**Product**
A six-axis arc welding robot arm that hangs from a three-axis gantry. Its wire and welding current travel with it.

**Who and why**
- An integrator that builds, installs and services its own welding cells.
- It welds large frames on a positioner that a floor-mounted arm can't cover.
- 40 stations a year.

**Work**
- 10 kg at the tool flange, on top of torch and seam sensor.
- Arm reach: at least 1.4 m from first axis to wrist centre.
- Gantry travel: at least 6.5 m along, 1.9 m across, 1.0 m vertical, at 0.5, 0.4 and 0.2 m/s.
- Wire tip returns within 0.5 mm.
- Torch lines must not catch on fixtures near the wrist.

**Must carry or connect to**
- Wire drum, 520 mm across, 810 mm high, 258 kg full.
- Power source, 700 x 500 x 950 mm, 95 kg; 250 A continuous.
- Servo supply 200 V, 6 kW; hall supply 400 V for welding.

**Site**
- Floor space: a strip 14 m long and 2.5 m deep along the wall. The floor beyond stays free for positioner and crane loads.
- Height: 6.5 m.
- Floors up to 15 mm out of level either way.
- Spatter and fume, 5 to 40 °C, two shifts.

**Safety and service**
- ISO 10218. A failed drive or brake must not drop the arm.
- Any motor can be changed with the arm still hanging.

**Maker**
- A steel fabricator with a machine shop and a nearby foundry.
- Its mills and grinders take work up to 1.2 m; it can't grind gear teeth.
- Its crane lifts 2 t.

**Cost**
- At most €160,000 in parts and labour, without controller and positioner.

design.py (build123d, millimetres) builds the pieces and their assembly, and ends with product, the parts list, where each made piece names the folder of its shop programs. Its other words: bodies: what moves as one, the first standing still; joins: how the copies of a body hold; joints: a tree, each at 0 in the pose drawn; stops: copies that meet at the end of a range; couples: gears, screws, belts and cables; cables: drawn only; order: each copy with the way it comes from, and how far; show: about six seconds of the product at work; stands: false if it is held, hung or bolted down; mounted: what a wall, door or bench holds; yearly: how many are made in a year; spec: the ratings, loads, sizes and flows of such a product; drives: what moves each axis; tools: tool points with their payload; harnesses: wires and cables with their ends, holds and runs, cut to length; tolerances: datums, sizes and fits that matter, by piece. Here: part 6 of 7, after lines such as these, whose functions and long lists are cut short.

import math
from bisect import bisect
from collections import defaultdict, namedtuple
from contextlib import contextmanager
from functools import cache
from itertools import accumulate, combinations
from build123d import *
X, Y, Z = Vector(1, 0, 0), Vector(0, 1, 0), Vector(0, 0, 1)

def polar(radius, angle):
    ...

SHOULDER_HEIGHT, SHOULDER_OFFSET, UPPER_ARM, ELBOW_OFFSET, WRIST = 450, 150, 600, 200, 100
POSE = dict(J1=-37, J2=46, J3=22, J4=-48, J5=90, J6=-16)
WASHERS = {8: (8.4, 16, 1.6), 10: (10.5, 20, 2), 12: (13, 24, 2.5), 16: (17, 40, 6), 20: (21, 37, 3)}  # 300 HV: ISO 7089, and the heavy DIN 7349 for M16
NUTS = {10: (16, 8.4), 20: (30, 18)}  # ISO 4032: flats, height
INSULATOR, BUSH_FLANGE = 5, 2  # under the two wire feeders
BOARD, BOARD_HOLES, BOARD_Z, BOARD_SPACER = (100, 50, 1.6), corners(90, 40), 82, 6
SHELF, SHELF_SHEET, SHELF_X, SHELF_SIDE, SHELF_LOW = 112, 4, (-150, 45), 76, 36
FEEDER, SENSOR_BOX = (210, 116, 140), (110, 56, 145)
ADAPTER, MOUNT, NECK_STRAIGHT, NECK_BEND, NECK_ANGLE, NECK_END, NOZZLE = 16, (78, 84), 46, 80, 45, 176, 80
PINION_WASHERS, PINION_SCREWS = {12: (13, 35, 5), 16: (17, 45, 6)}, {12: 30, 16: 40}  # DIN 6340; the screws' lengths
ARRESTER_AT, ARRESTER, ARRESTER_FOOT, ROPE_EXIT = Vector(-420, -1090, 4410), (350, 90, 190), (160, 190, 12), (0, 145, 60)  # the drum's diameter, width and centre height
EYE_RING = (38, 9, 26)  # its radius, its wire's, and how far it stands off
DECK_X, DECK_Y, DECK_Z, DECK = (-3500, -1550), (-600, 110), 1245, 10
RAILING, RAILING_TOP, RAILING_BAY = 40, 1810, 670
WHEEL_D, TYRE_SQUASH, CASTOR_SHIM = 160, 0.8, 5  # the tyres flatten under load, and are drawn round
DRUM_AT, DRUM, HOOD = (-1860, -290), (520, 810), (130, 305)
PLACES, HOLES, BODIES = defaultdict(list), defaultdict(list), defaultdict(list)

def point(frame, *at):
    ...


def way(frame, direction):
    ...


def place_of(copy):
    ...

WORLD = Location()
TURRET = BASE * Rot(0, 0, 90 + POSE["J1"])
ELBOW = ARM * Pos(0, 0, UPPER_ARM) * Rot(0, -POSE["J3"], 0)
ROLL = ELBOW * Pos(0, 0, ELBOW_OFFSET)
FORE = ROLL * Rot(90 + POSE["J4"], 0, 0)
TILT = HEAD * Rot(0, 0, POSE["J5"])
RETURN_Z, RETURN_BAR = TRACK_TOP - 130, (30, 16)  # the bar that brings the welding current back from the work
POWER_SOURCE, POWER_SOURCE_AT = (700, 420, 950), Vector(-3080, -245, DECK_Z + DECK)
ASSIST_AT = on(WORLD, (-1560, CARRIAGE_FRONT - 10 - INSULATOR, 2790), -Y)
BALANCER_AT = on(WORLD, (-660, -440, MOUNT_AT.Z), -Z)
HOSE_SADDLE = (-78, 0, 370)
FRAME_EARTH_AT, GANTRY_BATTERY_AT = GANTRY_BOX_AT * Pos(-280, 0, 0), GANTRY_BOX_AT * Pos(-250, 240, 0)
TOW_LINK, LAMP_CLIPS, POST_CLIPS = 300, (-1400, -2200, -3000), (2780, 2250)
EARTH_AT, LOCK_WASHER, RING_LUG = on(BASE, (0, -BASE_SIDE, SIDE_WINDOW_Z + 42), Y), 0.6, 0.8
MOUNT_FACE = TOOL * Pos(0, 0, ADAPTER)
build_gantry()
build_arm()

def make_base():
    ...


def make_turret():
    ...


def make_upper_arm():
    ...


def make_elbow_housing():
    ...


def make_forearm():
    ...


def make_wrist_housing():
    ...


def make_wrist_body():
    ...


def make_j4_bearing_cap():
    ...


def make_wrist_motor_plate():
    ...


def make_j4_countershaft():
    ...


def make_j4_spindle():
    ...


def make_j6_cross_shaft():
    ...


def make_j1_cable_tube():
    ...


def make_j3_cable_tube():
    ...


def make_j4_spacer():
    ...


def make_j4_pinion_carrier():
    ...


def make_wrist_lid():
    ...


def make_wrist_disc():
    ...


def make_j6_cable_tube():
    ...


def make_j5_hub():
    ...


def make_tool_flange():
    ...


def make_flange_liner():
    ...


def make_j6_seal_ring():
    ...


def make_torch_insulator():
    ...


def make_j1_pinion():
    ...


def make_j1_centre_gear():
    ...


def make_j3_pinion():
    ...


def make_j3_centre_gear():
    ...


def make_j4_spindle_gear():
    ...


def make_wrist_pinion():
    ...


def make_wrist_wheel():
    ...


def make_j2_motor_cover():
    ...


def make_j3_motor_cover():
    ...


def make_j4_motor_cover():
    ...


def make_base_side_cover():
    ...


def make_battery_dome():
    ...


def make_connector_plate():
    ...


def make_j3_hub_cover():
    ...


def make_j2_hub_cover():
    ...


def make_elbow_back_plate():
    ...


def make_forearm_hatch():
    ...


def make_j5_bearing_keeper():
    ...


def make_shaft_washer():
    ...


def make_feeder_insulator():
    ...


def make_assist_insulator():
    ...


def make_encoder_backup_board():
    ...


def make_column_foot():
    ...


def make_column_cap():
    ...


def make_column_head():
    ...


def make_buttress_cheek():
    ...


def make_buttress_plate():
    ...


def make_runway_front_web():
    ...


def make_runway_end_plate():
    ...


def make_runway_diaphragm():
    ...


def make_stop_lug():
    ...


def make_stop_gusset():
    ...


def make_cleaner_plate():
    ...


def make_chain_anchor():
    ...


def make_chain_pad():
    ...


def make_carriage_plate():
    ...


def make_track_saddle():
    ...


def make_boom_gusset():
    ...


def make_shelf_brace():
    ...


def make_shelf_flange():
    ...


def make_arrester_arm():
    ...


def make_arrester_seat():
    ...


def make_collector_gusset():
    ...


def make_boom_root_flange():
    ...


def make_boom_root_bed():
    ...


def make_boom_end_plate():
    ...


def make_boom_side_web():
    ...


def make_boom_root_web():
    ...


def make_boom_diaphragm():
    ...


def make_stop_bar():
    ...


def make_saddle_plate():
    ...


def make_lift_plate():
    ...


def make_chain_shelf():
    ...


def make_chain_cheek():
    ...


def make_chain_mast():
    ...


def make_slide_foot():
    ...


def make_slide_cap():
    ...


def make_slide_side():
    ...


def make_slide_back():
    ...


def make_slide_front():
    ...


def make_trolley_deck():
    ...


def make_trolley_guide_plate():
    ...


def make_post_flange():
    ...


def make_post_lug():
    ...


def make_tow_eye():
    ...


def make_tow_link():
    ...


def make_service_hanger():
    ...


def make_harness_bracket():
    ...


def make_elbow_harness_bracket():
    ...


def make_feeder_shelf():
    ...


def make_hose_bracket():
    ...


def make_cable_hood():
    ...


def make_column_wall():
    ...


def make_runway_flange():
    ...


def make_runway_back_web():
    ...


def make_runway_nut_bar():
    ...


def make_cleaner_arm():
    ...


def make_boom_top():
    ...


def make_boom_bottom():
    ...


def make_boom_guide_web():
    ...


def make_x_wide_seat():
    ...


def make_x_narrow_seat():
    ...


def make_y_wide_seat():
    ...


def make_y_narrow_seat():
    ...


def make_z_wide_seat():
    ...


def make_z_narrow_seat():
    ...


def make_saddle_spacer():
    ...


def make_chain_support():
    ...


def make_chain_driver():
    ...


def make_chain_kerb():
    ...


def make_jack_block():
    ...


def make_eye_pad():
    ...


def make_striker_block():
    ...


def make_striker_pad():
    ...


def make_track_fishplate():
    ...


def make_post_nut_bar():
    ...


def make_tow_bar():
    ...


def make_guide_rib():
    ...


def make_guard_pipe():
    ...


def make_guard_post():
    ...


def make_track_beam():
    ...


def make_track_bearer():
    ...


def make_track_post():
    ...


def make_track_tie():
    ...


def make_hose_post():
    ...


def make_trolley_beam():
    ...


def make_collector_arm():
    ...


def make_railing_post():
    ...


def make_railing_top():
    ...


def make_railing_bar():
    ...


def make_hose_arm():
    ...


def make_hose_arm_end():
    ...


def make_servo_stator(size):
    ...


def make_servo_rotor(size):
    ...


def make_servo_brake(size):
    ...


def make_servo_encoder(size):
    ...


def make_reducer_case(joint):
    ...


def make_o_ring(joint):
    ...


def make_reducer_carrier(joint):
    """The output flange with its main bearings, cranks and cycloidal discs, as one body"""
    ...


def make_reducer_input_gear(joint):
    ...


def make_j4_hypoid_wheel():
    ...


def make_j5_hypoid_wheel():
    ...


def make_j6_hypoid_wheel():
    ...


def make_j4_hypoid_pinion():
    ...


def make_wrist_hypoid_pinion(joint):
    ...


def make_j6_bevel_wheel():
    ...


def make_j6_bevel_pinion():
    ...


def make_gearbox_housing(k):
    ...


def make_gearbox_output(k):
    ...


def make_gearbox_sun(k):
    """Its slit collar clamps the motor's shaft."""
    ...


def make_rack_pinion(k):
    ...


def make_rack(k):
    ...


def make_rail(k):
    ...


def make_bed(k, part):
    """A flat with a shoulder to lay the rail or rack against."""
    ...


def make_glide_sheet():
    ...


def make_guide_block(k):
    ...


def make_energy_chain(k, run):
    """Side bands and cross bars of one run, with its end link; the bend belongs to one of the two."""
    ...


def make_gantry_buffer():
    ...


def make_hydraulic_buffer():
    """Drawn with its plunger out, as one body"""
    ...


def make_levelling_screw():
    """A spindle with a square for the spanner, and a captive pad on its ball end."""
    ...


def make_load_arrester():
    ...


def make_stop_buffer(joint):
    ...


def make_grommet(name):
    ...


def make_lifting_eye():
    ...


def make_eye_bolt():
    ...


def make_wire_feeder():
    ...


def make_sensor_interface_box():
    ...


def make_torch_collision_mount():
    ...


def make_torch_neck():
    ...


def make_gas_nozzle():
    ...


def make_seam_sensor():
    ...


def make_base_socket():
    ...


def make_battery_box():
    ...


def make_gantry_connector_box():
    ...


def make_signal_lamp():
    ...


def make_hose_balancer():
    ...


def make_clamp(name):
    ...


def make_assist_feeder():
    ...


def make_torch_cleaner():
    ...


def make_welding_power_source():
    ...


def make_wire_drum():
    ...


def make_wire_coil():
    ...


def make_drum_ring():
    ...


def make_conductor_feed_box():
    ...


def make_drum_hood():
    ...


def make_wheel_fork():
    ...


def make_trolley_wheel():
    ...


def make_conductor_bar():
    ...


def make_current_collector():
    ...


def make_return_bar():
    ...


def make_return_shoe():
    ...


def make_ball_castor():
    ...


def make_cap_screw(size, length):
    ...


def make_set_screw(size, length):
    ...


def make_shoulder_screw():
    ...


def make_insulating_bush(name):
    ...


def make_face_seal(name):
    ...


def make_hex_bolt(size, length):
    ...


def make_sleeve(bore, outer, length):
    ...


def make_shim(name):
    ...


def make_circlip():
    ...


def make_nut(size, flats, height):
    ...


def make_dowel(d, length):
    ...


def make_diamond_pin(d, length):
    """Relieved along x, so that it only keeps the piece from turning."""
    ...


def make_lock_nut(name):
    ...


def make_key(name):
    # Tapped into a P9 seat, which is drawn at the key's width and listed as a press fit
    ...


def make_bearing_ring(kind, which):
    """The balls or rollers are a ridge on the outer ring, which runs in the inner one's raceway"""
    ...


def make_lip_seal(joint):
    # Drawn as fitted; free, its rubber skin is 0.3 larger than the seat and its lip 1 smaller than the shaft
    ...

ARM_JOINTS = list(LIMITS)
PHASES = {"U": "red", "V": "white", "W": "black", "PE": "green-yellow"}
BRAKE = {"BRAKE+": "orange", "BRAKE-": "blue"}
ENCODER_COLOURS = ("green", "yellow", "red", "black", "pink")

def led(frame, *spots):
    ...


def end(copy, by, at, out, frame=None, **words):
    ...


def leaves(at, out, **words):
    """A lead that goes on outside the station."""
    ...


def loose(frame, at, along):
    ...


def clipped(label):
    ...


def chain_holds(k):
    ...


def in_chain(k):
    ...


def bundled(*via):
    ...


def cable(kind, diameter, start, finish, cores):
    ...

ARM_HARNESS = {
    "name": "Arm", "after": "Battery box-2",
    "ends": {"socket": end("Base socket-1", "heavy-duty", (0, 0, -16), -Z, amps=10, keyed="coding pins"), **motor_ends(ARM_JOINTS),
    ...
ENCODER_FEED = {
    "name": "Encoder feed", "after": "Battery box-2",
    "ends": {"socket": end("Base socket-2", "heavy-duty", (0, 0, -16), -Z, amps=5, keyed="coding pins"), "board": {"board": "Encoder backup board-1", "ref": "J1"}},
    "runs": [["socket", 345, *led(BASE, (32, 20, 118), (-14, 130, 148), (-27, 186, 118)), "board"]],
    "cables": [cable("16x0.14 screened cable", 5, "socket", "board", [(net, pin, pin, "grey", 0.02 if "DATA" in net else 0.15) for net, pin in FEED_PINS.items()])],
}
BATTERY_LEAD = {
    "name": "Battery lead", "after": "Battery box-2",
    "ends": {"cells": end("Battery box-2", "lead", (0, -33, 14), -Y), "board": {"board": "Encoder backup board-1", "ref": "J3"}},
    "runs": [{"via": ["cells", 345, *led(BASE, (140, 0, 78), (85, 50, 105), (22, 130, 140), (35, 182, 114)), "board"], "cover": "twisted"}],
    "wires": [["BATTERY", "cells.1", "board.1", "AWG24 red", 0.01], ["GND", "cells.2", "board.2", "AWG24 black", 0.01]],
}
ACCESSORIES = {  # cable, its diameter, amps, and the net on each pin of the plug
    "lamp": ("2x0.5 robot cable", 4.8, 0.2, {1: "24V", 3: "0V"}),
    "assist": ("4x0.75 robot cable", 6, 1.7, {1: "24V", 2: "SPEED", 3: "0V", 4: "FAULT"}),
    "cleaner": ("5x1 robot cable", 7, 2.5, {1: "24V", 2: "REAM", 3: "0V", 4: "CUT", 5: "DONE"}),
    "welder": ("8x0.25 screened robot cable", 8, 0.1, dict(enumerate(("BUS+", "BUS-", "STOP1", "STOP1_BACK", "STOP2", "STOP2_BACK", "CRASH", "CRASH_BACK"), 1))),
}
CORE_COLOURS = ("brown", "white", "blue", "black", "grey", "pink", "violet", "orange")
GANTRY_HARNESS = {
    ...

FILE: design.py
    "holds": {**chain_holds("X"), **chain_holds("Y"), **chain_holds("Z"),
              "carriage fork": loose(WORLD, (-1190, -260, 3990), -Y), "X fork": loose(WORLD, (-1540, -520, 3920), -X), "service": clipped("service"), "shelf": clipped("shelf"),
              "saddle fork": loose(WORLD, (-1150, -720, 4315), Y), "Z fork": loose(WORLD, (-1075, -460, 4160), -Z), "Y fork": loose(WORLD, (-490, -1035, 3930), X - Z),
              **{f"lamp {n}": clipped(f"lamp {n}") for n in range(len(LAMP_CLIPS))},
              "box fork": loose(WORLD, (350, 620, 3942), -Y), **{f"link {n}": clipped(f"link {n}") for n in range(3)},
              **{f"railing {n}": {"tie": "Railing top-2", **loose(WORLD, (x, DECK_Y[1] - RAILING / 2, RAILING_TOP + 8), -X)} for n, x in enumerate((-1750, -2150))},
              "welder fork": loose(WORLD, (-2480, -70, 1990), Z - X * 2 - Y),
              **{f"slide {n}": clipped(f"slide {n}") for n in (1, 2, 3)}, "base fork": loose(WORLD, (-490, -400, 3130), Y - Z)},
    "runs": [bundled("box", 270, "box fork", 515, *led(WORLD, (250, 420, 3942)), "X fixed"), ["hall gas", 705, "box fork"], in_chain("X"),
             bundled("X moving", 460, *led(WORLD, (-1220, -70, 3995)), "carriage fork", 1460, *led(WORLD, (-1165, -900, 3865)), "Y fixed"), in_chain("Y"),
             bundled("carriage fork", 535, *led(WORLD, (-1290, -480, 3930)), "X fork"),
             ["X fork", 160, "X power"], ["X fork", 160, "X encoder"],
             ["X fork", 860, *led(WORLD, (-1700, -400, 3780), (-1620, -170, 3480)), "service"],
             ["service", 430, "assist"], ["service", 820, *led(WORLD, (-1560, -400, 2900)), "cleaner"],
             bundled("X fork", 910, *led(WORLD, (-1680, -500, 3800), (-1630, -340, 3560), (-1530, -160, 3430)), "link 0", 735, *led(WORLD, (-1470, -220, 3060), (-1260, -350, 2930)), "link 1", 550, "link 2",
                     975, *led(WORLD, (-1260, -300, 2060), (-1400, -60, 1930), (-1580, 80, 1850)), "railing 0", 405, "railing 1", 435, "welder fork"),
             ["welder fork", 305, "welder"], ["welder fork", 250, "seam data"], ["welder fork", 305, "gas"],
             ["carriage fork", 1205, "lamp 0", 825, "lamp 1", 825, "lamp 2", 355, *led(WORLD, (-1350, -3175, 3905), (-1325, -3235, 3860)), "lamp"],
             bundled("Y moving", 300, "saddle fork", 1040, *led(WORLD, (-900, -330, 4310), (-660, -110, 4305)), "Z fixed"), in_chain("Z"),
             ["saddle fork", 390, *led(WORLD, (-1120, -510, 4295)), "Z fork"],
             ["Z fork", 170, "Z power"], ["Z fork", 190, "Z encoder"],
             ["saddle fork", 710, *led(WORLD, (-1050, -610, 4300), (-950, -750, 4298)), "shelf", 580, *led(WORLD, (-670, -1050, 4180)), "Y fork"],
             ["Y fork", 140, "Y power"], ["Y fork", 180, "Y encoder"],
             ["Z moving", 280, "slide 1", 670, "slide 2", 670, "slide 3", 220, "base fork"],
             ["base fork", 320, *led(WORLD, (-490, -370, 2980)), "arm power"], ["base fork", 335, *led(WORLD, (-430, -370, 2980)), "arm signal"]],
    "cables": [*(cable("6x1.5 screened robot cable", 10, "box", f"{k} power", [(f"{k}_{net}", 11 * n + pin, pin, colour, 0.7 if net in BRAKE else 7 * (net != "PE"))
                                                                                 for pin, (net, colour) in enumerate((PHASES | BRAKE).items(), 1)]) for n, k in enumerate("XYZ")),
               *(cable("5x0.34 screened robot cable", 5.8, "box", f"{k} encoder", [(f"{k}_{net}", 11 * n + 7 + i, i + 1, ENCODER_COLOURS[i], 0.08)
                                                                                     for i, net in enumerate(("DATA+", "DATA-", "5V", "GND", "BACKUP"))]) for n, k in enumerate("XYZ")),
               *(cable(kind, diameter, "box", name, [(f"{name}_{net}", 33 + 5 * n + pin, pin, CORE_COLOURS[pin - 1], amps if net in ("24V", "0V") else 0.05) for pin, net in nets.items()])
                 for n, (name, (kind, diameter, amps, nets)) in enumerate(ACCESSORIES.items())),
               {"kind": "ready-made screened robot cable for the seam sensor's data", "d": 6.5, "from": "box", "to": "seam data", "amps": 0.1},
               {"kind": "PU hose for shielding gas", "d": 8, "from": "hall gas", "to": "gas"},
               {"kind": "ready-made robot cable for six motors and brakes", "d": 15, "from": "box", "to": "arm power", "amps": 7},
               {"kind": "ready-made screened robot cable for six encoders", "d": 8, "from": "box", "to": "arm signal", "amps": 0.15}],
}
FLUIDS = ("shielding gas", "coolant flow", "coolant return")
FEEDER_AXIS = ELBOW_OFFSET - SHELF - INSULATOR
HOSE_PACKAGE = {
    "name": "Hose package",
    "ends": {"source": end("Welding power source-1", "mould", (POWER_SOURCE[0] / 2, 120, 250), X, amps=350), "feeder": end("Wire feeder-1", "mould", (-FEEDER[0] / 2, 34, 22), -X, amps=350)},
    "holds": {"post": clipped("post"), "boom": clipped("boom"), "balancer": {"by": "Hose balancer-1", **loose(BALANCER_AT, HOSE_SADDLE, X + Y)},
              "turret": clipped("turret hose"), "hose arm": clipped("hose arm")},
    "runs": [{"via": ["source", 1795, *led(WORLD, (-2300, 10, 1500), (-1800, 20, 1800), (-1480, -230, 1880)), "post", 1350, *led(WORLD, (-1230, -270, 2400), (-1280, -225, 3000)), "boom",
                      2980, *led(WORLD, (-1050, -235, 2900), (-1070, -290, 1920), (-960, -330, 1690), (-850, -360, 2100), (-830, -360, 2540)), "balancer",
                      1880, *led(WORLD, (-740, -560, 2590), (-940, -640, 2470), (-900, -740, 2350)), *led(TURRET, (-190, 270, 500), (-125, 250, 320)), "turret",
                      1350, *led(TURRET, (-30, 240, 620), (10, 245, 860), (70, 240, 1060), (150, 190, 1140)), "hose arm", 123, "feeder"], "cover": "sleeve"}],
    "wires": [["ARC", "source.1", "feeder.1", "70 mm2 silicone black", 250]],
    "cables": [*({"kind": f"PU hose for {fluid}", "d": 11, "from": "source", "to": "feeder"} for fluid in FLUIDS),
               *({"kind": f"ready-made screened robot cable for the {load}", "d": 8.5, "from": "source", "to": "feeder", "amps": amps} for load, amps in (("feeder", 3), ("sensor", 0.8)))],
}
# The swivel in the torch's mount takes the turning of J4 and J6, so that this cable only bends.
TORCH_CABLE = {
    "name": "Torch cable",
    "ends": {"feeder": end("Wire feeder-1", "mould", (FEEDER[0] / 2 + 10, 0, FEEDER_AXIS), X, amps=350), "torch": end("Torch collision mount-1", "mould", (0, 0, 56), -Z, amps=350)},
    "runs": [{"via": ["feeder", 1040, *led(ROLL, (160, 0, 6)), *led(FORE, (600, 0, 0), (740, -45, -10), (840, -40, -10)), *led(TILT, (50, 0, 0)), "torch"], "cover": "sleeve"}],
    "wires": [["ARC", "feeder.1", "torch.1", "70 mm2 silicone black", 250]],
    "cables": [*({"kind": f"PU hose for {fluid}", "d": 6, "from": "feeder", "to": "torch"} for fluid in (*FLUIDS, "the wire liner")),
               {"kind": "ready-made screened robot cable for collision switch and sensor", "d": 4, "from": "feeder", "to": "torch", "amps": 0.4}],
}
LEADS = [
    {"name": "Sensor lead", "ends": {"mount": end("Torch collision mount-1", "M8 4", (0, MOUNT[0] / 2, 50), Y, exit=list(way(MOUNT_FACE, Z))), "sensor": end("Seam sensor-1", "M8 4", (70, -30, 60), -Y)},
     "runs": [["mount", 215, *led(MOUNT_FACE, (30, 90, 150)), "sensor"]], "cables": [{"kind": "ready-made screened cable", "d": 4, "from": "mount", "to": "sensor", "amps": 0.4}]},
    {"name": "Interface lead", "ends": {"feeder": end("Wire feeder-1", "M12 8", (-FEEDER[0] / 2, 36, 100), -X), "box": end("Sensor interface box-1", "M12 8", (-SENSOR_BOX[0] / 2, 10, 34), -X)},
     "runs": [["feeder", 720, *led(ELBOW, (-350, 50, 250), (-490, 80, 200), (-400, 130, 150), (-220, 130, 130)), "box"]], "cables": [{"kind": "ready-made screened cable", "d": 7, "from": "feeder", "to": "box", "amps": 0.8}]},

    {"name": "Mains lead", "ends": {"collector": end("Current collector-1", "mould", (32, -15, 20), -Y, amps=40), "source": end("Welding power source-1", "mould", (POWER_SOURCE[0] / 2, -140, 120), X, amps=40)},
     "holds": {"arm": clipped("mains")}, "runs": [["collector", 345, *led(WORLD, (-2125, -600, 760)), "arm", 1015, *led(WORLD, (-2190, -680, 1170), (-2390, -610, 1320), (-2500, -440, 1365)), "source"]],
     "cables": [cable("4x10 rubber cable", 22, "collector", "source", [(net, pin, pin, colour, 22 * (net != "PE")) for pin, (net, colour) in enumerate(zip(("L1", "L2", "L3", "PE"), ("brown", "black", "grey", "green-yellow")), 1)])]},
    {"name": "Mains feed", "ends": {"box": end("Conductor feed box-1", "mould", (130, -42, -30), -Y, amps=60), "hall": leaves((600, -260, 14), -X)},
     "runs": [["box", 1865, *led(WORLD, (-790, -270, 620), (-480, -240, 420), (16, -200, 350), (400, -250, 70)), "hall"]],
     "cables": [{"kind": "ready-made 4x10 rubber cable", "d": 22, "from": "box", "to": "hall", "amps": 22}]},
    {"name": "Return lead", "ends": {"source": end("Welding power source-1", "mould", (POWER_SOURCE[0] / 2, -90, 480), X, amps=350), "shoe": end("Return shoe-1", "mould", (0, -20, 26), -Y, amps=400)},
     "runs": [["source", 2555, *led(WORLD, *((-2500 + x, -335 + a / 4, 1520 + z) for a in range(0, 541, 45) for z, x in [polar(200, a)]), (-2650, -110, 1285)), "shoe"]],
     "wires": [["WORK", "source.1", "shoe.1", "70 mm2 silicone black", 250]]},
    {"name": "Work lead", "ends": {"bar": end("Return bar-2", "mould", (1200, RETURN_BAR[0] / 2, 14), Y, amps=500), "positioner": leaves((1200, -500, 10), Y)},
     "runs": [["bar", 1230, *led(WORLD, (1200, -60, 250)), "positioner"]], "wires": [["WORK", "bar.1", "positioner.1", "70 mm2 silicone black", 250]]},
    {"name": "Gantry battery lead", "ends": {"cells": end("Battery box-1", "lead", (0, -33, 14), -Y), "box": end("Gantry connector box-1", "M8 3", (-100, 110, 30), -X)},
     "runs": [{"via": ["cells", 180, "box"], "cover": "sleeve"}], "wires": [["BACKUP", "cells.1", "box.1", "AWG24 red", 0.01], ["GND", "cells.2", "box.3", "AWG24 black", 0.01]]},
    {"name": "Frame earth", "ends": {"box": end("Gantry connector box-1", "lead", (-100, 0, 30), -X), "stud": end("Earth stud-1", "ring M5", (0, 0, LOCK_WASHER), X, FRAME_EARTH_AT, row=list(Z))},
     "runs": [["box", 180, "stud"]], "wires": [["PE", "box.1", "stud.1", "10 mm2 green-yellow"]]},
]
HARNESSES = [ARM_HARNESS, ENCODER_FEED, BATTERY_LEAD, GANTRY_HARNESS, HOSE_PACKAGE, TORCH_CABLE, *LEADS]


def through(body, frame, at, along):
    return [body, list(point(frame, *at)), list(way(frame, along))]


# The welding wire runs in two Bowden conduits: from the drum to the assist feeder, and from there beside the hose package to the feeder.
# The second hangs free and slides in straps on the hose package; its points ride on the nearest links
# Its two loops open along the boom, and hold the slack for the far ends of Y, Z and J1 to J3
CABLES = [
    {"d": 12, "finish": "#3f5566 plastic", "through": [through("carriage", place_of("Drum hood-1"), (0, 0, HOOD[1] + 45), Z), through("carriage", ASSIST_AT, (-85, 20, 44), X)]},
    {"d": 16, "finish": "black rubber", "through": [
        through("carriage", ASSIST_AT, (85, 20, 44), X), through("carriage", WORLD, (-1020, 240, 2540), Y - Z * 3), through("carriage", WORLD, (-940, 330, 2010), -Z),
        through("carriage", WORLD, (-950, 20, 1760), -Y), through("slide", WORLD, (-910, -400, 2100), Z * 6 - Y),
        through("slide", BALANCER_AT, (-78, -42, 370), X), through("slide", WORLD, (-540, -200, 2420), -Z), through("slide", WORLD, (-590, -420, 2190), -X - Y * 2),
        through("slide", WORLD, (-750, -580, 2370), Z * 3 - Y), through("turret", TURRET, (-140, 165, 480), X),
        through("upper arm", TURRET, (0, 155, 830), X + Z * 3), through("elbow", ELBOW, (-330, 20, 190), X), through("elbow", place_of("Wire feeder-1"), (-FEEDER[0] / 2 - 30, 0, FEEDER_AXIS), X)]},
    # The arrester's rope, without the hook by which it hangs in the slide's eye
    {"d": 8, "finish": "zinc steel", "through": [through("saddle", Pos(ARRESTER_AT), ROPE_EXIT, -Z), through("slide", place_of("Lifting eye-1"), (0, 2 * EYE_RING[0] + EYE_RING[1], EYE_RING[2]), -Y)]},
]

ROUND_SEAM = [(1, 42, 37, 7, 95, 8), (-13, 29, 19, -10, 94, 22), (-24, -3, -15, -21, 77, 31), (-21, -40, -37, -22, 28, 29),
              (0, -52, -32, 1, -19, 1), (22, -40, -36, 31, 27, -15), (27, -4, -14, 35, 71, -11), (16, 27, 18, 26, 91, -3)]
SEAM_POSES = [{joint: angle - POSE[joint] for joint, angle in zip(ARM_JOINTS, angles)} for angles in ROUND_SEAM]
SHOW = [{"move": {"X": -600, "Y": -1100, "Z": -420, **SEAM_POSES[0]}, "seconds": 2.4},
        {"move": {"Z": -500}, "seconds": 0.5},
        {"move": {"X": 0}, "seconds": 1, "steady": True},
        *({"move": pose, "seconds": 0.3, "steady": True} for pose in SEAM_POSES[1:] + SEAM_POSES[:1]),
        {"move": {"Z": -420}, "seconds": 0.5}]


def copies(name, piece):
    return [where * piece for where in PLACES[name]]


if __name__ == "__main__":
    assembly = Compound(children=[
        *copies("Column foot", make_column_foot()),  # Column foot
        *copies("Column wall", make_column_wall()),  # Column wall
        *copies("Column cap", make_column_cap()),  # Column cap
        *copies("Column head", make_column_head()),  # Column head
        *copies("Buttress cheek", make_buttress_cheek()),  # Buttress cheek
        *copies("Buttress plate", make_buttress_plate()),  # Buttress plate
        *copies("Track post", make_track_post()),  # Track post
        *copies("Track bearer", make_track_bearer()),  # Track bearer
        *copies("Track saddle", make_track_saddle()),  # Track saddle
        *copies("Runway flange", make_runway_flange()),  # Runway flange
        *copies("Runway back web", make_runway_back_web()),  # Runway back web
        *copies("Runway nut bar", make_runway_nut_bar()),  # Runway nut bar
        *copies("Runway diaphragm", make_runway_diaphragm()),  # Runway diaphragm
        *copies("Runway front web", make_runway_front_web()),  # Runway front web
        *copies("Runway end plate", make_runway_end_plate()),  # Runway end plate
        *copies("X wide seat", make_x_wide_seat()),  # X wide seat
        *copies("X narrow seat", make_x_narrow_seat()),  # X narrow seat
        *copies("Guard post", make_guard_post()),  # Guard post
        *copies("Guard pipe", make_guard_pipe()),  # Guard pipe
        *copies("Chain kerb", make_chain_kerb()),  # Chain kerb
        *copies("Stop lug", make_stop_lug()),  # Stop lug
        *copies("Stop gusset", make_stop_gusset()),  # Stop gusset
        *copies("Chain anchor", make_chain_anchor()),  # Chain anchor
        *copies("Track beam", make_track_beam()),  # Track beam
        *copies("Track tie", make_track_tie()),  # Track tie
        *copies("Track fishplate", make_track_fishplate()),  # Track fishplate
        *copies("Carriage plate", make_carriage_plate()),  # Carriage plate
        *copies("Jack block", make_jack_block()),  # Jack block
        *copies("Boom bottom", make_boom_bottom()),  # Boom bottom
        *copies("Boom guide web", make_boom_guide_web()),  # Boom guide web
        *copies("Boom diaphragm", make_boom_diaphragm()),  # Boom diaphragm
        *copies("Post nut bar", make_post_nut_bar()),  # Post nut bar
        *copies("Boom top", make_boom_top()),  # Boom top
        *copies("Boom side web", make_boom_side_web()),  # Boom side web
        *copies("Boom root web", make_boom_root_web()),  # Boom root web
        *copies("Boom root flange", make_boom_root_flange()),  # Boom root flange
        *copies("Boom gusset", make_boom_gusset()),  # Boom gusset
        *copies("Boom end plate", make_boom_end_plate()),  # Boom end plate
        *copies("Y wide seat", make_y_wide_seat()),  # Y wide seat
        *copies("Y narrow seat", make_y_narrow_seat()),  # Y narrow seat
        *copies("Chain support", make_chain_support()),  # Chain support
        *copies("Stop bar", make_stop_bar()),  # Stop bar
        *copies("Saddle plate", make_saddle_plate()),  # Saddle plate
        *copies("Saddle spacer", make_saddle_spacer()),  # Saddle spacer
        *copies("Slide foot", make_slide_foot()),  # Slide foot
        *copies("Slide side", make_slide_side()),  # Slide side
        *copies("Slide front", make_slide_front()),  # Slide front
        *copies("Slide back", make_slide_back()),  # Slide back
        *copies("Slide cap", make_slide_cap()),  # Slide cap
        *copies("Z wide seat", make_z_wide_seat()),  # Z wide seat
        *copies("Z narrow seat", make_z_narrow_seat()),  # Z narrow seat
        *copies("Chain pad", make_chain_pad()),  # Chain pad
        *copies("Eye pad", make_eye_pad()),  # Eye pad
        *copies("Lift plate", make_lift_plate()),  # Lift plate
        *copies("Chain shelf", make_chain_shelf()),  # Chain shelf
        *copies("Shelf flange", make_shelf_flange()),  # Shelf flange
        *copies("Arrester arm", make_arrester_arm()),  # Arrester arm
        *copies("Arrester seat", make_arrester_seat()),  # Arrester seat
        *copies("Striker block", make_striker_block()),  # Striker block
        *copies("Striker pad", make_striker_pad()),  # Striker pad
        *copies("Assist insulator", make_assist_insulator()),  # Assist insulator
        *copies("Chain cheek", make_chain_cheek()),  # Chain cheek
        *copies("Shelf brace", make_shelf_brace()),  # Shelf brace
        *copies("Chain mast", make_chain_mast()),  # Chain mast
        *copies("Trolley deck", make_trolley_deck()),  # Trolley deck
        *copies("Trolley beam", make_trolley_beam()),  # Trolley beam
        *copies("Trolley guide plate", make_trolley_guide_plate()),  # Trolley guide plate
        *copies("Guide rib", make_guide_rib()),  # Guide rib
        *copies("Collector arm", make_collector_arm()),  # Collector arm
        *copies("Collector gusset", make_collector_gusset()),  # Collector gusset
        *copies("Railing post", make_railing_post()),  # Railing post
        *copies("Railing bar", make_railing_bar()),  # Railing bar
        *copies("Railing top", make_railing_top()),  # Railing top
        *copies("Tow bar", make_tow_bar()),  # Tow bar
        *copies("Tow eye", make_tow_eye()),  # Tow eye
        *copies("Post flange", make_post_flange()),  # Post flange
        *copies("Hose post", make_hose_post()),  # Hose post
        *copies("Post lug", make_post_lug()),  # Post lug
        *copies("Tow link", make_tow_link()),  # Tow link
        *copies("Service hanger", make_service_hanger()),  # Service hanger
        *copies("Cleaner arm", make_cleaner_arm()),  # Cleaner arm
        *copies("Cleaner plate", make_cleaner_plate()),  # Cleaner plate
        *copies("Chain driver", make_chain_driver()),  # Chain driver
        *copies("Cable hood", make_cable_hood()),  # Cable hood
        *copies("Base", make_base()),  # Base
        *copies("Turret", make_turret()),  # Turret
        *copies("J1 centre gear", make_j1_centre_gear()),  # J1 centre gear
        *copies("J1 pinion", make_j1_pinion()),  # J1 pinion
        *copies("Harness bracket", make_harness_bracket()),  # Harness bracket
        *copies("J1 cable tube", make_j1_cable_tube()),  # J1 cable tube
        *copies("Upper arm", make_upper_arm()),  # Upper arm
        *copies("Elbow housing", make_elbow_housing()),  # Elbow housing
        *copies("J3 centre gear", make_j3_centre_gear()),  # J3 centre gear
        *copies("J3 pinion", make_j3_pinion()),  # J3 pinion
        *copies("J4 countershaft", make_j4_countershaft()),  # J4 countershaft
        *copies("Forearm", make_forearm()),  # Forearm
        *copies("J4 spindle", make_j4_spindle()),  # J4 spindle
        *copies("J4 bearing cap", make_j4_bearing_cap()),  # J4 bearing cap
        *copies("Elbow harness bracket", make_elbow_harness_bracket()),  # Elbow harness bracket
        *copies("J4 spindle gear", make_j4_spindle_gear()),  # J4 spindle gear
        *copies("J4 spacer", make_j4_spacer()),  # J4 spacer
        *copies("J4 pinion carrier", make_j4_pinion_carrier()),  # J4 pinion carrier
        *copies("Wrist housing", make_wrist_housing()),  # Wrist housing
        *copies("J5 bearing keeper", make_j5_bearing_keeper()),  # J5 bearing keeper
        *copies("J5 hub", make_j5_hub()),  # J5 hub
        *copies("Wrist disc", make_wrist_disc()),  # Wrist disc
        *copies("J6 cross shaft", make_j6_cross_shaft()),  # J6 cross shaft
        *copies("Shaft washer", make_shaft_washer()),  # Shaft washer
        *copies("Wrist wheel", make_wrist_wheel()),  # Wrist wheel
        *copies("Wrist lid", make_wrist_lid()),  # Wrist lid
        *copies("Wrist body", make_wrist_body()),  # Wrist body
        *copies("J6 cable tube", make_j6_cable_tube()),  # J6 cable tube
        *copies("Tool flange", make_tool_flange()),  # Tool flange
        *copies("J6 seal ring", make_j6_seal_ring()),  # J6 seal ring
        *copies("Wrist motor plate", make_wrist_motor_plate()),  # Wrist motor plate
        *copies("Wrist pinion", make_wrist_pinion()),  # Wrist pinion
        *copies("Elbow back plate", make_elbow_back_plate()),  # Elbow back plate
        *copies("J3 cable tube", make_j3_cable_tube()),  # J3 cable tube
        *copies("Connector plate", make_connector_plate()),  # Connector plate
        *copies("Encoder backup board", make_encoder_backup_board()),  # Encoder backup board
        *copies("Forearm hatch", make_forearm_hatch()),  # Forearm hatch
        *copies("J2 hub cover", make_j2_hub_cover()),  # J2 hub cover
        *copies("Hose bracket", make_hose_bracket()),  # Hose bracket
        *copies("Feeder shelf", make_feeder_shelf()),  # Feeder shelf
        *copies("Hose arm", make_hose_arm()),  # Hose arm
        *copies("Hose arm end", make_hose_arm_end()),  # Hose arm end
        *copies("Feeder insulator", make_feeder_insulator()),  # Feeder insulator
        *copies("Flange liner", make_flange_liner()),  # Flange liner
        *copies("Torch insulator", make_torch_insulator()),  # Torch insulator
        *copies("J3 hub cover", make_j3_hub_cover()),  # J3 hub cover
        *copies("J2 motor cover", make_j2_motor_cover()),  # J2 motor cover
        *copies("J3 motor cover", make_j3_motor_cover()),  # J3 motor cover
        *copies("J4 motor cover", make_j4_motor_cover()),  # J4 motor cover
        *copies("Base side cover", make_base_side_cover()),  # Base side cover
        *copies("Battery dome", make_battery_dome()),  # Battery dome
        *copies("Levelling screw", make_levelling_screw()),  # Levelling screw
        *copies("Hydraulic buffer", make_hydraulic_buffer()),  # Hydraulic buffer
        *copies("Gantry buffer", make_gantry_buffer()),  # Gantry buffer
        *copies("Boom root bed", make_boom_root_bed()),  # Boom root bed
        *copies("Load arrester", make_load_arrester()),  # Load arrester
        *copies("Eye bolt", make_eye_bolt()),  # Eye bolt
        *copies("Glide sheet", make_glide_sheet()),  # Glide sheet
        *copies("X rail bed", make_bed("X", "rail")),  # X rail bed
        *copies("X rail", make_rail("X")),  # X rail
        *copies("X guide block", make_guide_block("X")),  # X guide block
        *copies("X rack bed", make_bed("X", "rack")),  # X rack bed
        *copies("X rack", make_rack("X")),  # X rack
        *copies("Conductor bar", make_conductor_bar()),  # Conductor bar
        *copies("Return bar", make_return_bar()),  # Return bar
        *copies("Conductor feed box", make_conductor_feed_box()),  # Conductor feed box
        *copies("Gantry connector box", make_gantry_connector_box()),  # Gantry connector box
        *copies("Earth lock washer", make_sleeve(5.3, 10, LOCK_WASHER)),  # Earth lock washer
        *copies("Earth stud", make_cap_screw(5, 8)),  # Earth stud
        *copies("Battery box", make_battery_box()),  # Battery box
        *copies("X gearbox housing", make_gearbox_housing("X")),  # X gearbox housing
        *copies("X gearbox output", make_gearbox_output("X")),  # X gearbox output
        *copies("X gearbox sun", make_gearbox_sun("X")),  # X gearbox sun
        *copies("X rack pinion", make_rack_pinion("X")),  # X rack pinion
        *copies("Pinion washer M12", make_sleeve(*PINION_WASHERS[12])),  # Pinion washer M12
        *copies("Pinion screw M12 with thread lock", make_cap_screw(12, PINION_SCREWS[12])),  # Pinion screw M12 with thread lock
        *copies("Main servo stator", make_servo_stator("Main")),  # Main servo stator
        *copies("Main servo brake", make_servo_brake("Main")),  # Main servo brake
        *copies("Main servo encoder", make_servo_encoder("Main")),  # Main servo encoder
        *copies("Main servo rotor", make_servo_rotor("Main")),  # Main servo rotor
        *copies("Y rail bed", make_bed("Y", "rail")),  # Y rail bed
        *copies("Y rail", make_rail("Y")),  # Y rail
        *copies("Y guide block", make_guide_block("Y")),  # Y guide block
        *copies("Y rack bed", make_bed("Y", "rack")),  # Y rack bed
        *copies("Y rack", make_rack("Y")),  # Y rack
        *copies("Signal lamp", make_signal_lamp()),  # Signal lamp
        *copies("Y gearbox housing", make_gearbox_housing("Y")),  # Y gearbox housing
        *copies("Y gearbox output", make_gearbox_output("Y")),  # Y gearbox output
        *copies("Y gearbox sun", make_gearbox_sun("Y")),  # Y gearbox sun
        *copies("Y rack pinion", make_rack_pinion("Y")),  # Y rack pinion
        *copies("Cable clamp", make_clamp("Cable clamp")),  # Cable clamp
        *copies("Lifting eye", make_lifting_eye()),  # Lifting eye
        *copies("Z rail bed", make_bed("Z", "rail")),  # Z rail bed
        *copies("Z rail", make_rail("Z")),  # Z rail
        *copies("Z guide block", make_guide_block("Z")),  # Z guide block
        *copies("Z rack bed", make_bed("Z", "rack")),  # Z rack bed
        *copies("Z rack", make_rack("Z")),  # Z rack
        *copies("Z gearbox housing", make_gearbox_housing("Z")),  # Z gearbox housing
        *copies("Z gearbox output", make_gearbox_output("Z")),  # Z gearbox output
        *copies("Z gearbox sun", make_gearbox_sun("Z")),  # Z gearbox sun
        *copies("Z rack pinion", make_rack_pinion("Z")),  # Z rack pinion
        *copies("Pinion washer M16", make_sleeve(*PINION_WASHERS[16])),  # Pinion washer M16
        *copies("Pinion screw M16 with thread lock", make_cap_screw(16, PINION_SCREWS[16])),  # Pinion screw M16 with thread lock
        *copies("Castor shim", make_sleeve(22, 50, CASTOR_SHIM)),  # Castor shim
        *copies("Ball castor", make_ball_castor()),  # Ball castor
        *copies("Wheel fork", make_wheel_fork()),  # Wheel fork
        *copies("Trolley wheel", make_trolley_wheel()),  # Trolley wheel
        *copies("Servo clamp", make_clamp("Servo clamp")),  # Servo clamp
        *copies("Hose clamp", make_clamp("Hose clamp")),  # Hose clamp
        *copies("Shoulder screw", make_shoulder_screw()),  # Shoulder screw
        *copies("Current collector", make_current_collector()),  # Current collector
        *copies("Return shoe", make_return_shoe()),  # Return shoe
        *copies("Welding power source", make_welding_power_source()),  # Welding power source
        *copies("Wire drum", make_wire_drum()),  # Wire drum
        *copies("Wire coil", make_wire_coil()),  # Wire coil
        *copies("Drum ring", make_drum_ring()),  # Drum ring
        *copies("Drum hood", make_drum_hood()),  # Drum hood
        *copies("Assist feeder", make_assist_feeder()),  # Assist feeder
        *copies("Torch cleaner", make_torch_cleaner()),  # Torch cleaner
        *copies("Service clamp", make_clamp("Service clamp")),  # Service clamp
        *copies("Lead clamp", make_clamp("Lead clamp")),  # Lead clamp
        *copies("X energy chain fixed run", make_energy_chain("X", "fixed")),  # X energy chain fixed run
        *copies("X energy chain moving run", make_energy_chain("X", "moving")),  # X energy chain moving run
        *copies("Y energy chain fixed run", make_energy_chain("Y", "fixed")),  # Y energy chain fixed run
        *copies("Y energy chain moving run", make_energy_chain("Y", "moving")),  # Y energy chain moving run
        *copies("Z energy chain fixed run", make_energy_chain("Z", "fixed")),  # Z energy chain fixed run
        *copies("Z energy chain moving run", make_energy_chain("Z", "moving")),  # Z energy chain moving run
        *copies("Hose balancer", make_hose_balancer()),  # Hose balancer
        *copies("J1 stop buffer", make_stop_buffer("J1")),  # J1 stop buffer
        *copies("J1 lip seal", make_lip_seal("J1")),  # J1 lip seal
        *copies("J1 reducer case", make_reducer_case("J1")),  # J1 reducer case
        *copies("J1 reducer carrier", make_reducer_carrier("J1")),  # J1 reducer carrier
        *copies("J1 reducer input gear", make_reducer_input_gear("J1")),  # J1 reducer input gear
        *copies("J1 O ring", make_o_ring("J1")),  # J1 O ring
        *copies("Pilot 110 O ring", make_face_seal("Pilot 110 O ring")),  # Pilot 110 O ring
        *copies("J1 tube O ring", make_face_seal("J1 tube O ring")),  # J1 tube O ring
        *copies("J2 reducer case", make_reducer_case("J2")),  # J2 reducer case
        *copies("J2 reducer carrier", make_reducer_carrier("J2")),  # J2 reducer carrier
        *copies("J2 O ring", make_o_ring("J2")),  # J2 O ring
        *copies("J2 reducer input gear", make_reducer_input_gear("J2")),  # J2 reducer input gear
        *copies("J2 stop buffer", make_stop_buffer("J2")),  # J2 stop buffer
        *copies("J3 lip seal", make_lip_seal("J3")),  # J3 lip seal
        *copies("J3 reducer case", make_reducer_case("J3")),  # J3 reducer case
        *copies("J3 reducer carrier", make_reducer_carrier("J3")),  # J3 reducer carrier
        *copies("J3 reducer input gear", make_reducer_input_gear("J3")),  # J3 reducer input gear
        *copies("J3 O ring", make_o_ring("J3")),  # J3 O ring
        *copies("Pilot 80 O ring", make_face_seal("Pilot 80 O ring")),  # Pilot 80 O ring
        *copies("Elbow servo stator", make_servo_stator("Elbow")),  # Elbow servo stator
        *copies("Elbow servo brake", make_servo_brake("Elbow")),  # Elbow servo brake
        *copies("Elbow servo encoder", make_servo_encoder("Elbow")),  # Elbow servo encoder
        *copies("Elbow servo rotor", make_servo_rotor("Elbow")),  # Elbow servo rotor
        *copies("Harness clamp", make_clamp("Harness clamp")),  # Harness clamp
        *copies("Countershaft shim", make_shim("Countershaft shim")),  # Countershaft shim
        *copies("J4 spindle shim", make_shim("J4 spindle shim")),  # J4 spindle shim
        *copies("Shaft key", make_key("Shaft key")),  # Shaft key
        *copies("J4 hypoid wheel", make_j4_hypoid_wheel()),  # J4 hypoid wheel
        *copies("Bearing 7001 inner ring", make_bearing_ring("7001", "inner")),  # Bearing 7001 inner ring
        *copies("Bearing 7001 outer ring", make_bearing_ring("7001", "outer")),  # Bearing 7001 outer ring
        *copies("Diamond pin 6x16", make_diamond_pin(6, 16)),  # Diamond pin 6x16
        *copies("J4 lip seal", make_lip_seal("J4")),  # J4 lip seal
        *copies("Bearing 6913 inner ring", make_bearing_ring("6913", "inner")),  # Bearing 6913 inner ring
        *copies("Bearing 6913 outer ring", make_bearing_ring("6913", "outer")),  # Bearing 6913 outer ring
        *copies("Spindle key", make_key("Spindle key")),  # Spindle key
        *copies("J4 lock nut", make_lock_nut("J4 lock nut")),  # J4 lock nut
        *copies("Pilot 50 O ring", make_face_seal("Pilot 50 O ring")),  # Pilot 50 O ring
        *copies("Bearing 7903 inner ring", make_bearing_ring("7903", "inner")),  # Bearing 7903 inner ring
        *copies("Bearing 7903 outer ring", make_bearing_ring("7903", "outer")),  # Bearing 7903 outer ring
        *copies("J4 pinion shim", make_shim("J4 pinion shim")),  # J4 pinion shim
        *copies("J4 hypoid pinion", make_j4_hypoid_pinion()),  # J4 hypoid pinion
        *copies("J4 pinion nut", make_lock_nut("J4 pinion nut")),  # J4 pinion nut
        *copies("Roll servo stator", make_servo_stator("Roll")),  # Roll servo stator
        *copies("Roll servo brake", make_servo_brake("Roll")),  # Roll servo brake
        *copies("Roll servo encoder", make_servo_encoder("Roll")),  # Roll servo encoder
        *copies("Roll servo rotor", make_servo_rotor("Roll")),  # Roll servo rotor
        *copies("J5 lip seal", make_lip_seal("J5")),  # J5 lip seal
        *copies("Bearing RB5013 inner ring", make_bearing_ring("RB5013", "inner")),  # Bearing RB5013 inner ring
        *copies("Bearing RB5013 outer ring", make_bearing_ring("RB5013", "outer")),  # Bearing RB5013 outer ring
        *copies("J5 wheel shim", make_shim("J5 wheel shim")),  # J5 wheel shim
        *copies("J5 hypoid wheel", make_j5_hypoid_wheel()),  # J5 hypoid wheel
        *copies("Bevel wheel shim", make_shim("Bevel wheel shim")),  # Bevel wheel shim
        *copies("Bevel key", make_key("Bevel key")),  # Bevel key
        *copies("J6 bevel wheel", make_j6_bevel_wheel()),  # J6 bevel wheel
        *copies("Wrist pinion shim", make_shim("Wrist pinion shim")),  # Wrist pinion shim
        *copies("J5 hypoid pinion", make_wrist_hypoid_pinion("J5")),  # J5 hypoid pinion
        *copies("Bearing 30202 inner ring", make_bearing_ring("30202", "inner")),  # Bearing 30202 inner ring
        *copies("Bearing 30202 outer ring", make_bearing_ring("30202", "outer")),  # Bearing 30202 outer ring
        *copies("Circlip", make_circlip()),  # Circlip
        *copies("J6 hypoid pinion", make_wrist_hypoid_pinion("J6")),  # J6 hypoid pinion
        *copies("J6 wheel shim", make_shim("J6 wheel shim")),  # J6 wheel shim
        *copies("J6 hypoid wheel", make_j6_hypoid_wheel()),  # J6 hypoid wheel
        *copies("Wrist lid shim", make_shim("Wrist lid shim")),  # Wrist lid shim
        *copies("Bevel lip seal", make_lip_seal("Bevel")),  # Bevel lip seal
        *copies("Bearing RA7008 inner ring", make_bearing_ring("RA7008", "inner")),  # Bearing RA7008 inner ring
        *copies("Bearing RA7008 outer ring", make_bearing_ring("RA7008", "outer")),  # Bearing RA7008 outer ring
        *copies("Bevel pinion shim", make_shim("Bevel pinion shim")),  # Bevel pinion shim
        *copies("J6 bevel pinion", make_j6_bevel_pinion()),  # J6 bevel pinion
        *copies("Seal ring O ring", make_face_seal("Seal ring O ring")),  # Seal ring O ring
        *copies("J6 lip seal", make_lip_seal("J6")),  # J6 lip seal
        *copies("Diamond pin 6x28", make_diamond_pin(6, 28)),  # Diamond pin 6x28
        *copies("Wrist servo stator", make_servo_stator("Wrist")),  # Wrist servo stator
        *copies("Wrist servo brake", make_servo_brake("Wrist")),  # Wrist servo brake
        *copies("Wrist servo encoder", make_servo_encoder("Wrist")),  # Wrist servo encoder
        *copies("Wrist servo rotor", make_servo_rotor("Wrist")),  # Wrist servo rotor
        *copies("J3 tube O ring", make_face_seal("J3 tube O ring")),  # J3 tube O ring
        *copies("Base socket", make_base_socket()),  # Base socket
        *copies("Board spacer", make_sleeve(3.4, 6, BOARD_SPACER)),  # Board spacer
        *copies("Hub grommet", make_grommet("Hub grommet")),  # Hub grommet
        *copies("Bulkhead grommet", make_grommet("Bulkhead grommet")),  # Bulkhead grommet
        *copies("Forearm clamp", make_clamp("Forearm clamp")),  # Forearm clamp
        *copies("Wire feeder", make_wire_feeder()),  # Wire feeder
        *copies("Insulating bush", make_insulating_bush("Insulating bush")),  # Insulating bush
        *copies("Long insulating bush", make_insulating_bush("Long insulating bush")),  # Long insulating bush
        *copies("Sensor interface box", make_sensor_interface_box()),  # Sensor interface box
        *copies("Torch collision mount", make_torch_collision_mount()),  # Torch collision mount
        *copies("Torch neck", make_torch_neck()),  # Torch neck
        *copies("Gas nozzle", make_gas_nozzle()),  # Gas nozzle
        *copies("Seam sensor", make_seam_sensor()),  # Seam sensor
        *copies("Nut M20", make_nut(20, *NUTS[20])),  # Nut M20
        *copies("Hex bolt M16x65", make_hex_bolt(16, 65)),  # Hex bolt M16x65
        *copies("Dowel 16x40", make_dowel(16, 40)),  # Dowel 16x40
        *copies("Hex bolt M20x40", make_hex_bolt(20, 40)),  # Hex bolt M20x40
        *copies("Cap screw M12x40", make_cap_screw(12, 40)),  # Cap screw M12x40
        *copies("Cap screw M8x40", make_cap_screw(8, 40)),  # Cap screw M8x40
        *copies("Hex bolt M12x30", make_hex_bolt(12, 30)),  # Hex bolt M12x30
        *copies("Cap screw M6x12", make_cap_screw(6, 12)),  # Cap screw M6x12
        *copies("Cap screw M5x35", make_cap_screw(5, 35)),  # Cap screw M5x35
        *copies("Cap screw M6x16", make_cap_screw(6, 16)),  # Cap screw M6x16
        *copies("Cap screw M4x10", make_cap_screw(4, 10)),  # Cap screw M4x10
        *copies("Cap screw M10x30", make_cap_screw(10, 30)),  # Cap screw M10x30
        *copies("Cap screw M10x40", make_cap_screw(10, 40)),  # Cap screw M10x40
        *copies("Set screw M10x50", make_set_screw(10, 50)),  # Set screw M10x50
        *copies("Nut M10", make_nut(10, *NUTS[10])),  # Nut M10
        *copies("Washer M10", make_sleeve(*WASHERS[10])),  # Washer M10
        *copies("Cap screw M8x25", make_cap_screw(8, 25)),  # Cap screw M8x25
        *copies("Cap screw M6x20", make_cap_screw(6, 20)),  # Cap screw M6x20
        *copies("Hex bolt M20x55", make_hex_bolt(20, 55)),  # Hex bolt M20x55
        *copies("Hex bolt M16x40", make_hex_bolt(16, 40)),  # Hex bolt M16x40
        *copies("Washer M16", make_sleeve(*WASHERS[16])),  # Washer M16
        *copies("Cap screw M12x20", make_cap_screw(12, 20)),  # Cap screw M12x20
        *copies("Cap screw M12x30", make_cap_screw(12, 30)),  # Cap screw M12x30
        *copies("Cap screw M8x30", make_cap_screw(8, 30)),  # Cap screw M8x30
        *copies("Washer M20", make_sleeve(*WASHERS[20])),  # Washer M20
        *copies("Hex bolt M20x45", make_hex_bolt(20, 45)),  # Hex bolt M20x45
        *copies("Dowel 16x60", make_dowel(16, 60)),  # Dowel 16x60
        *copies("Hex bolt M16x70", make_hex_bolt(16, 70)),  # Hex bolt M16x70
        *copies("Cap screw M10x25", make_cap_screw(10, 25)),  # Cap screw M10x25
        *copies("Cap screw M8x16", make_cap_screw(8, 16)),  # Cap screw M8x16
        *copies("Hex bolt M16x50", make_hex_bolt(16, 50)),  # Hex bolt M16x50
        *copies("Washer M8", make_sleeve(*WASHERS[8])),  # Washer M8
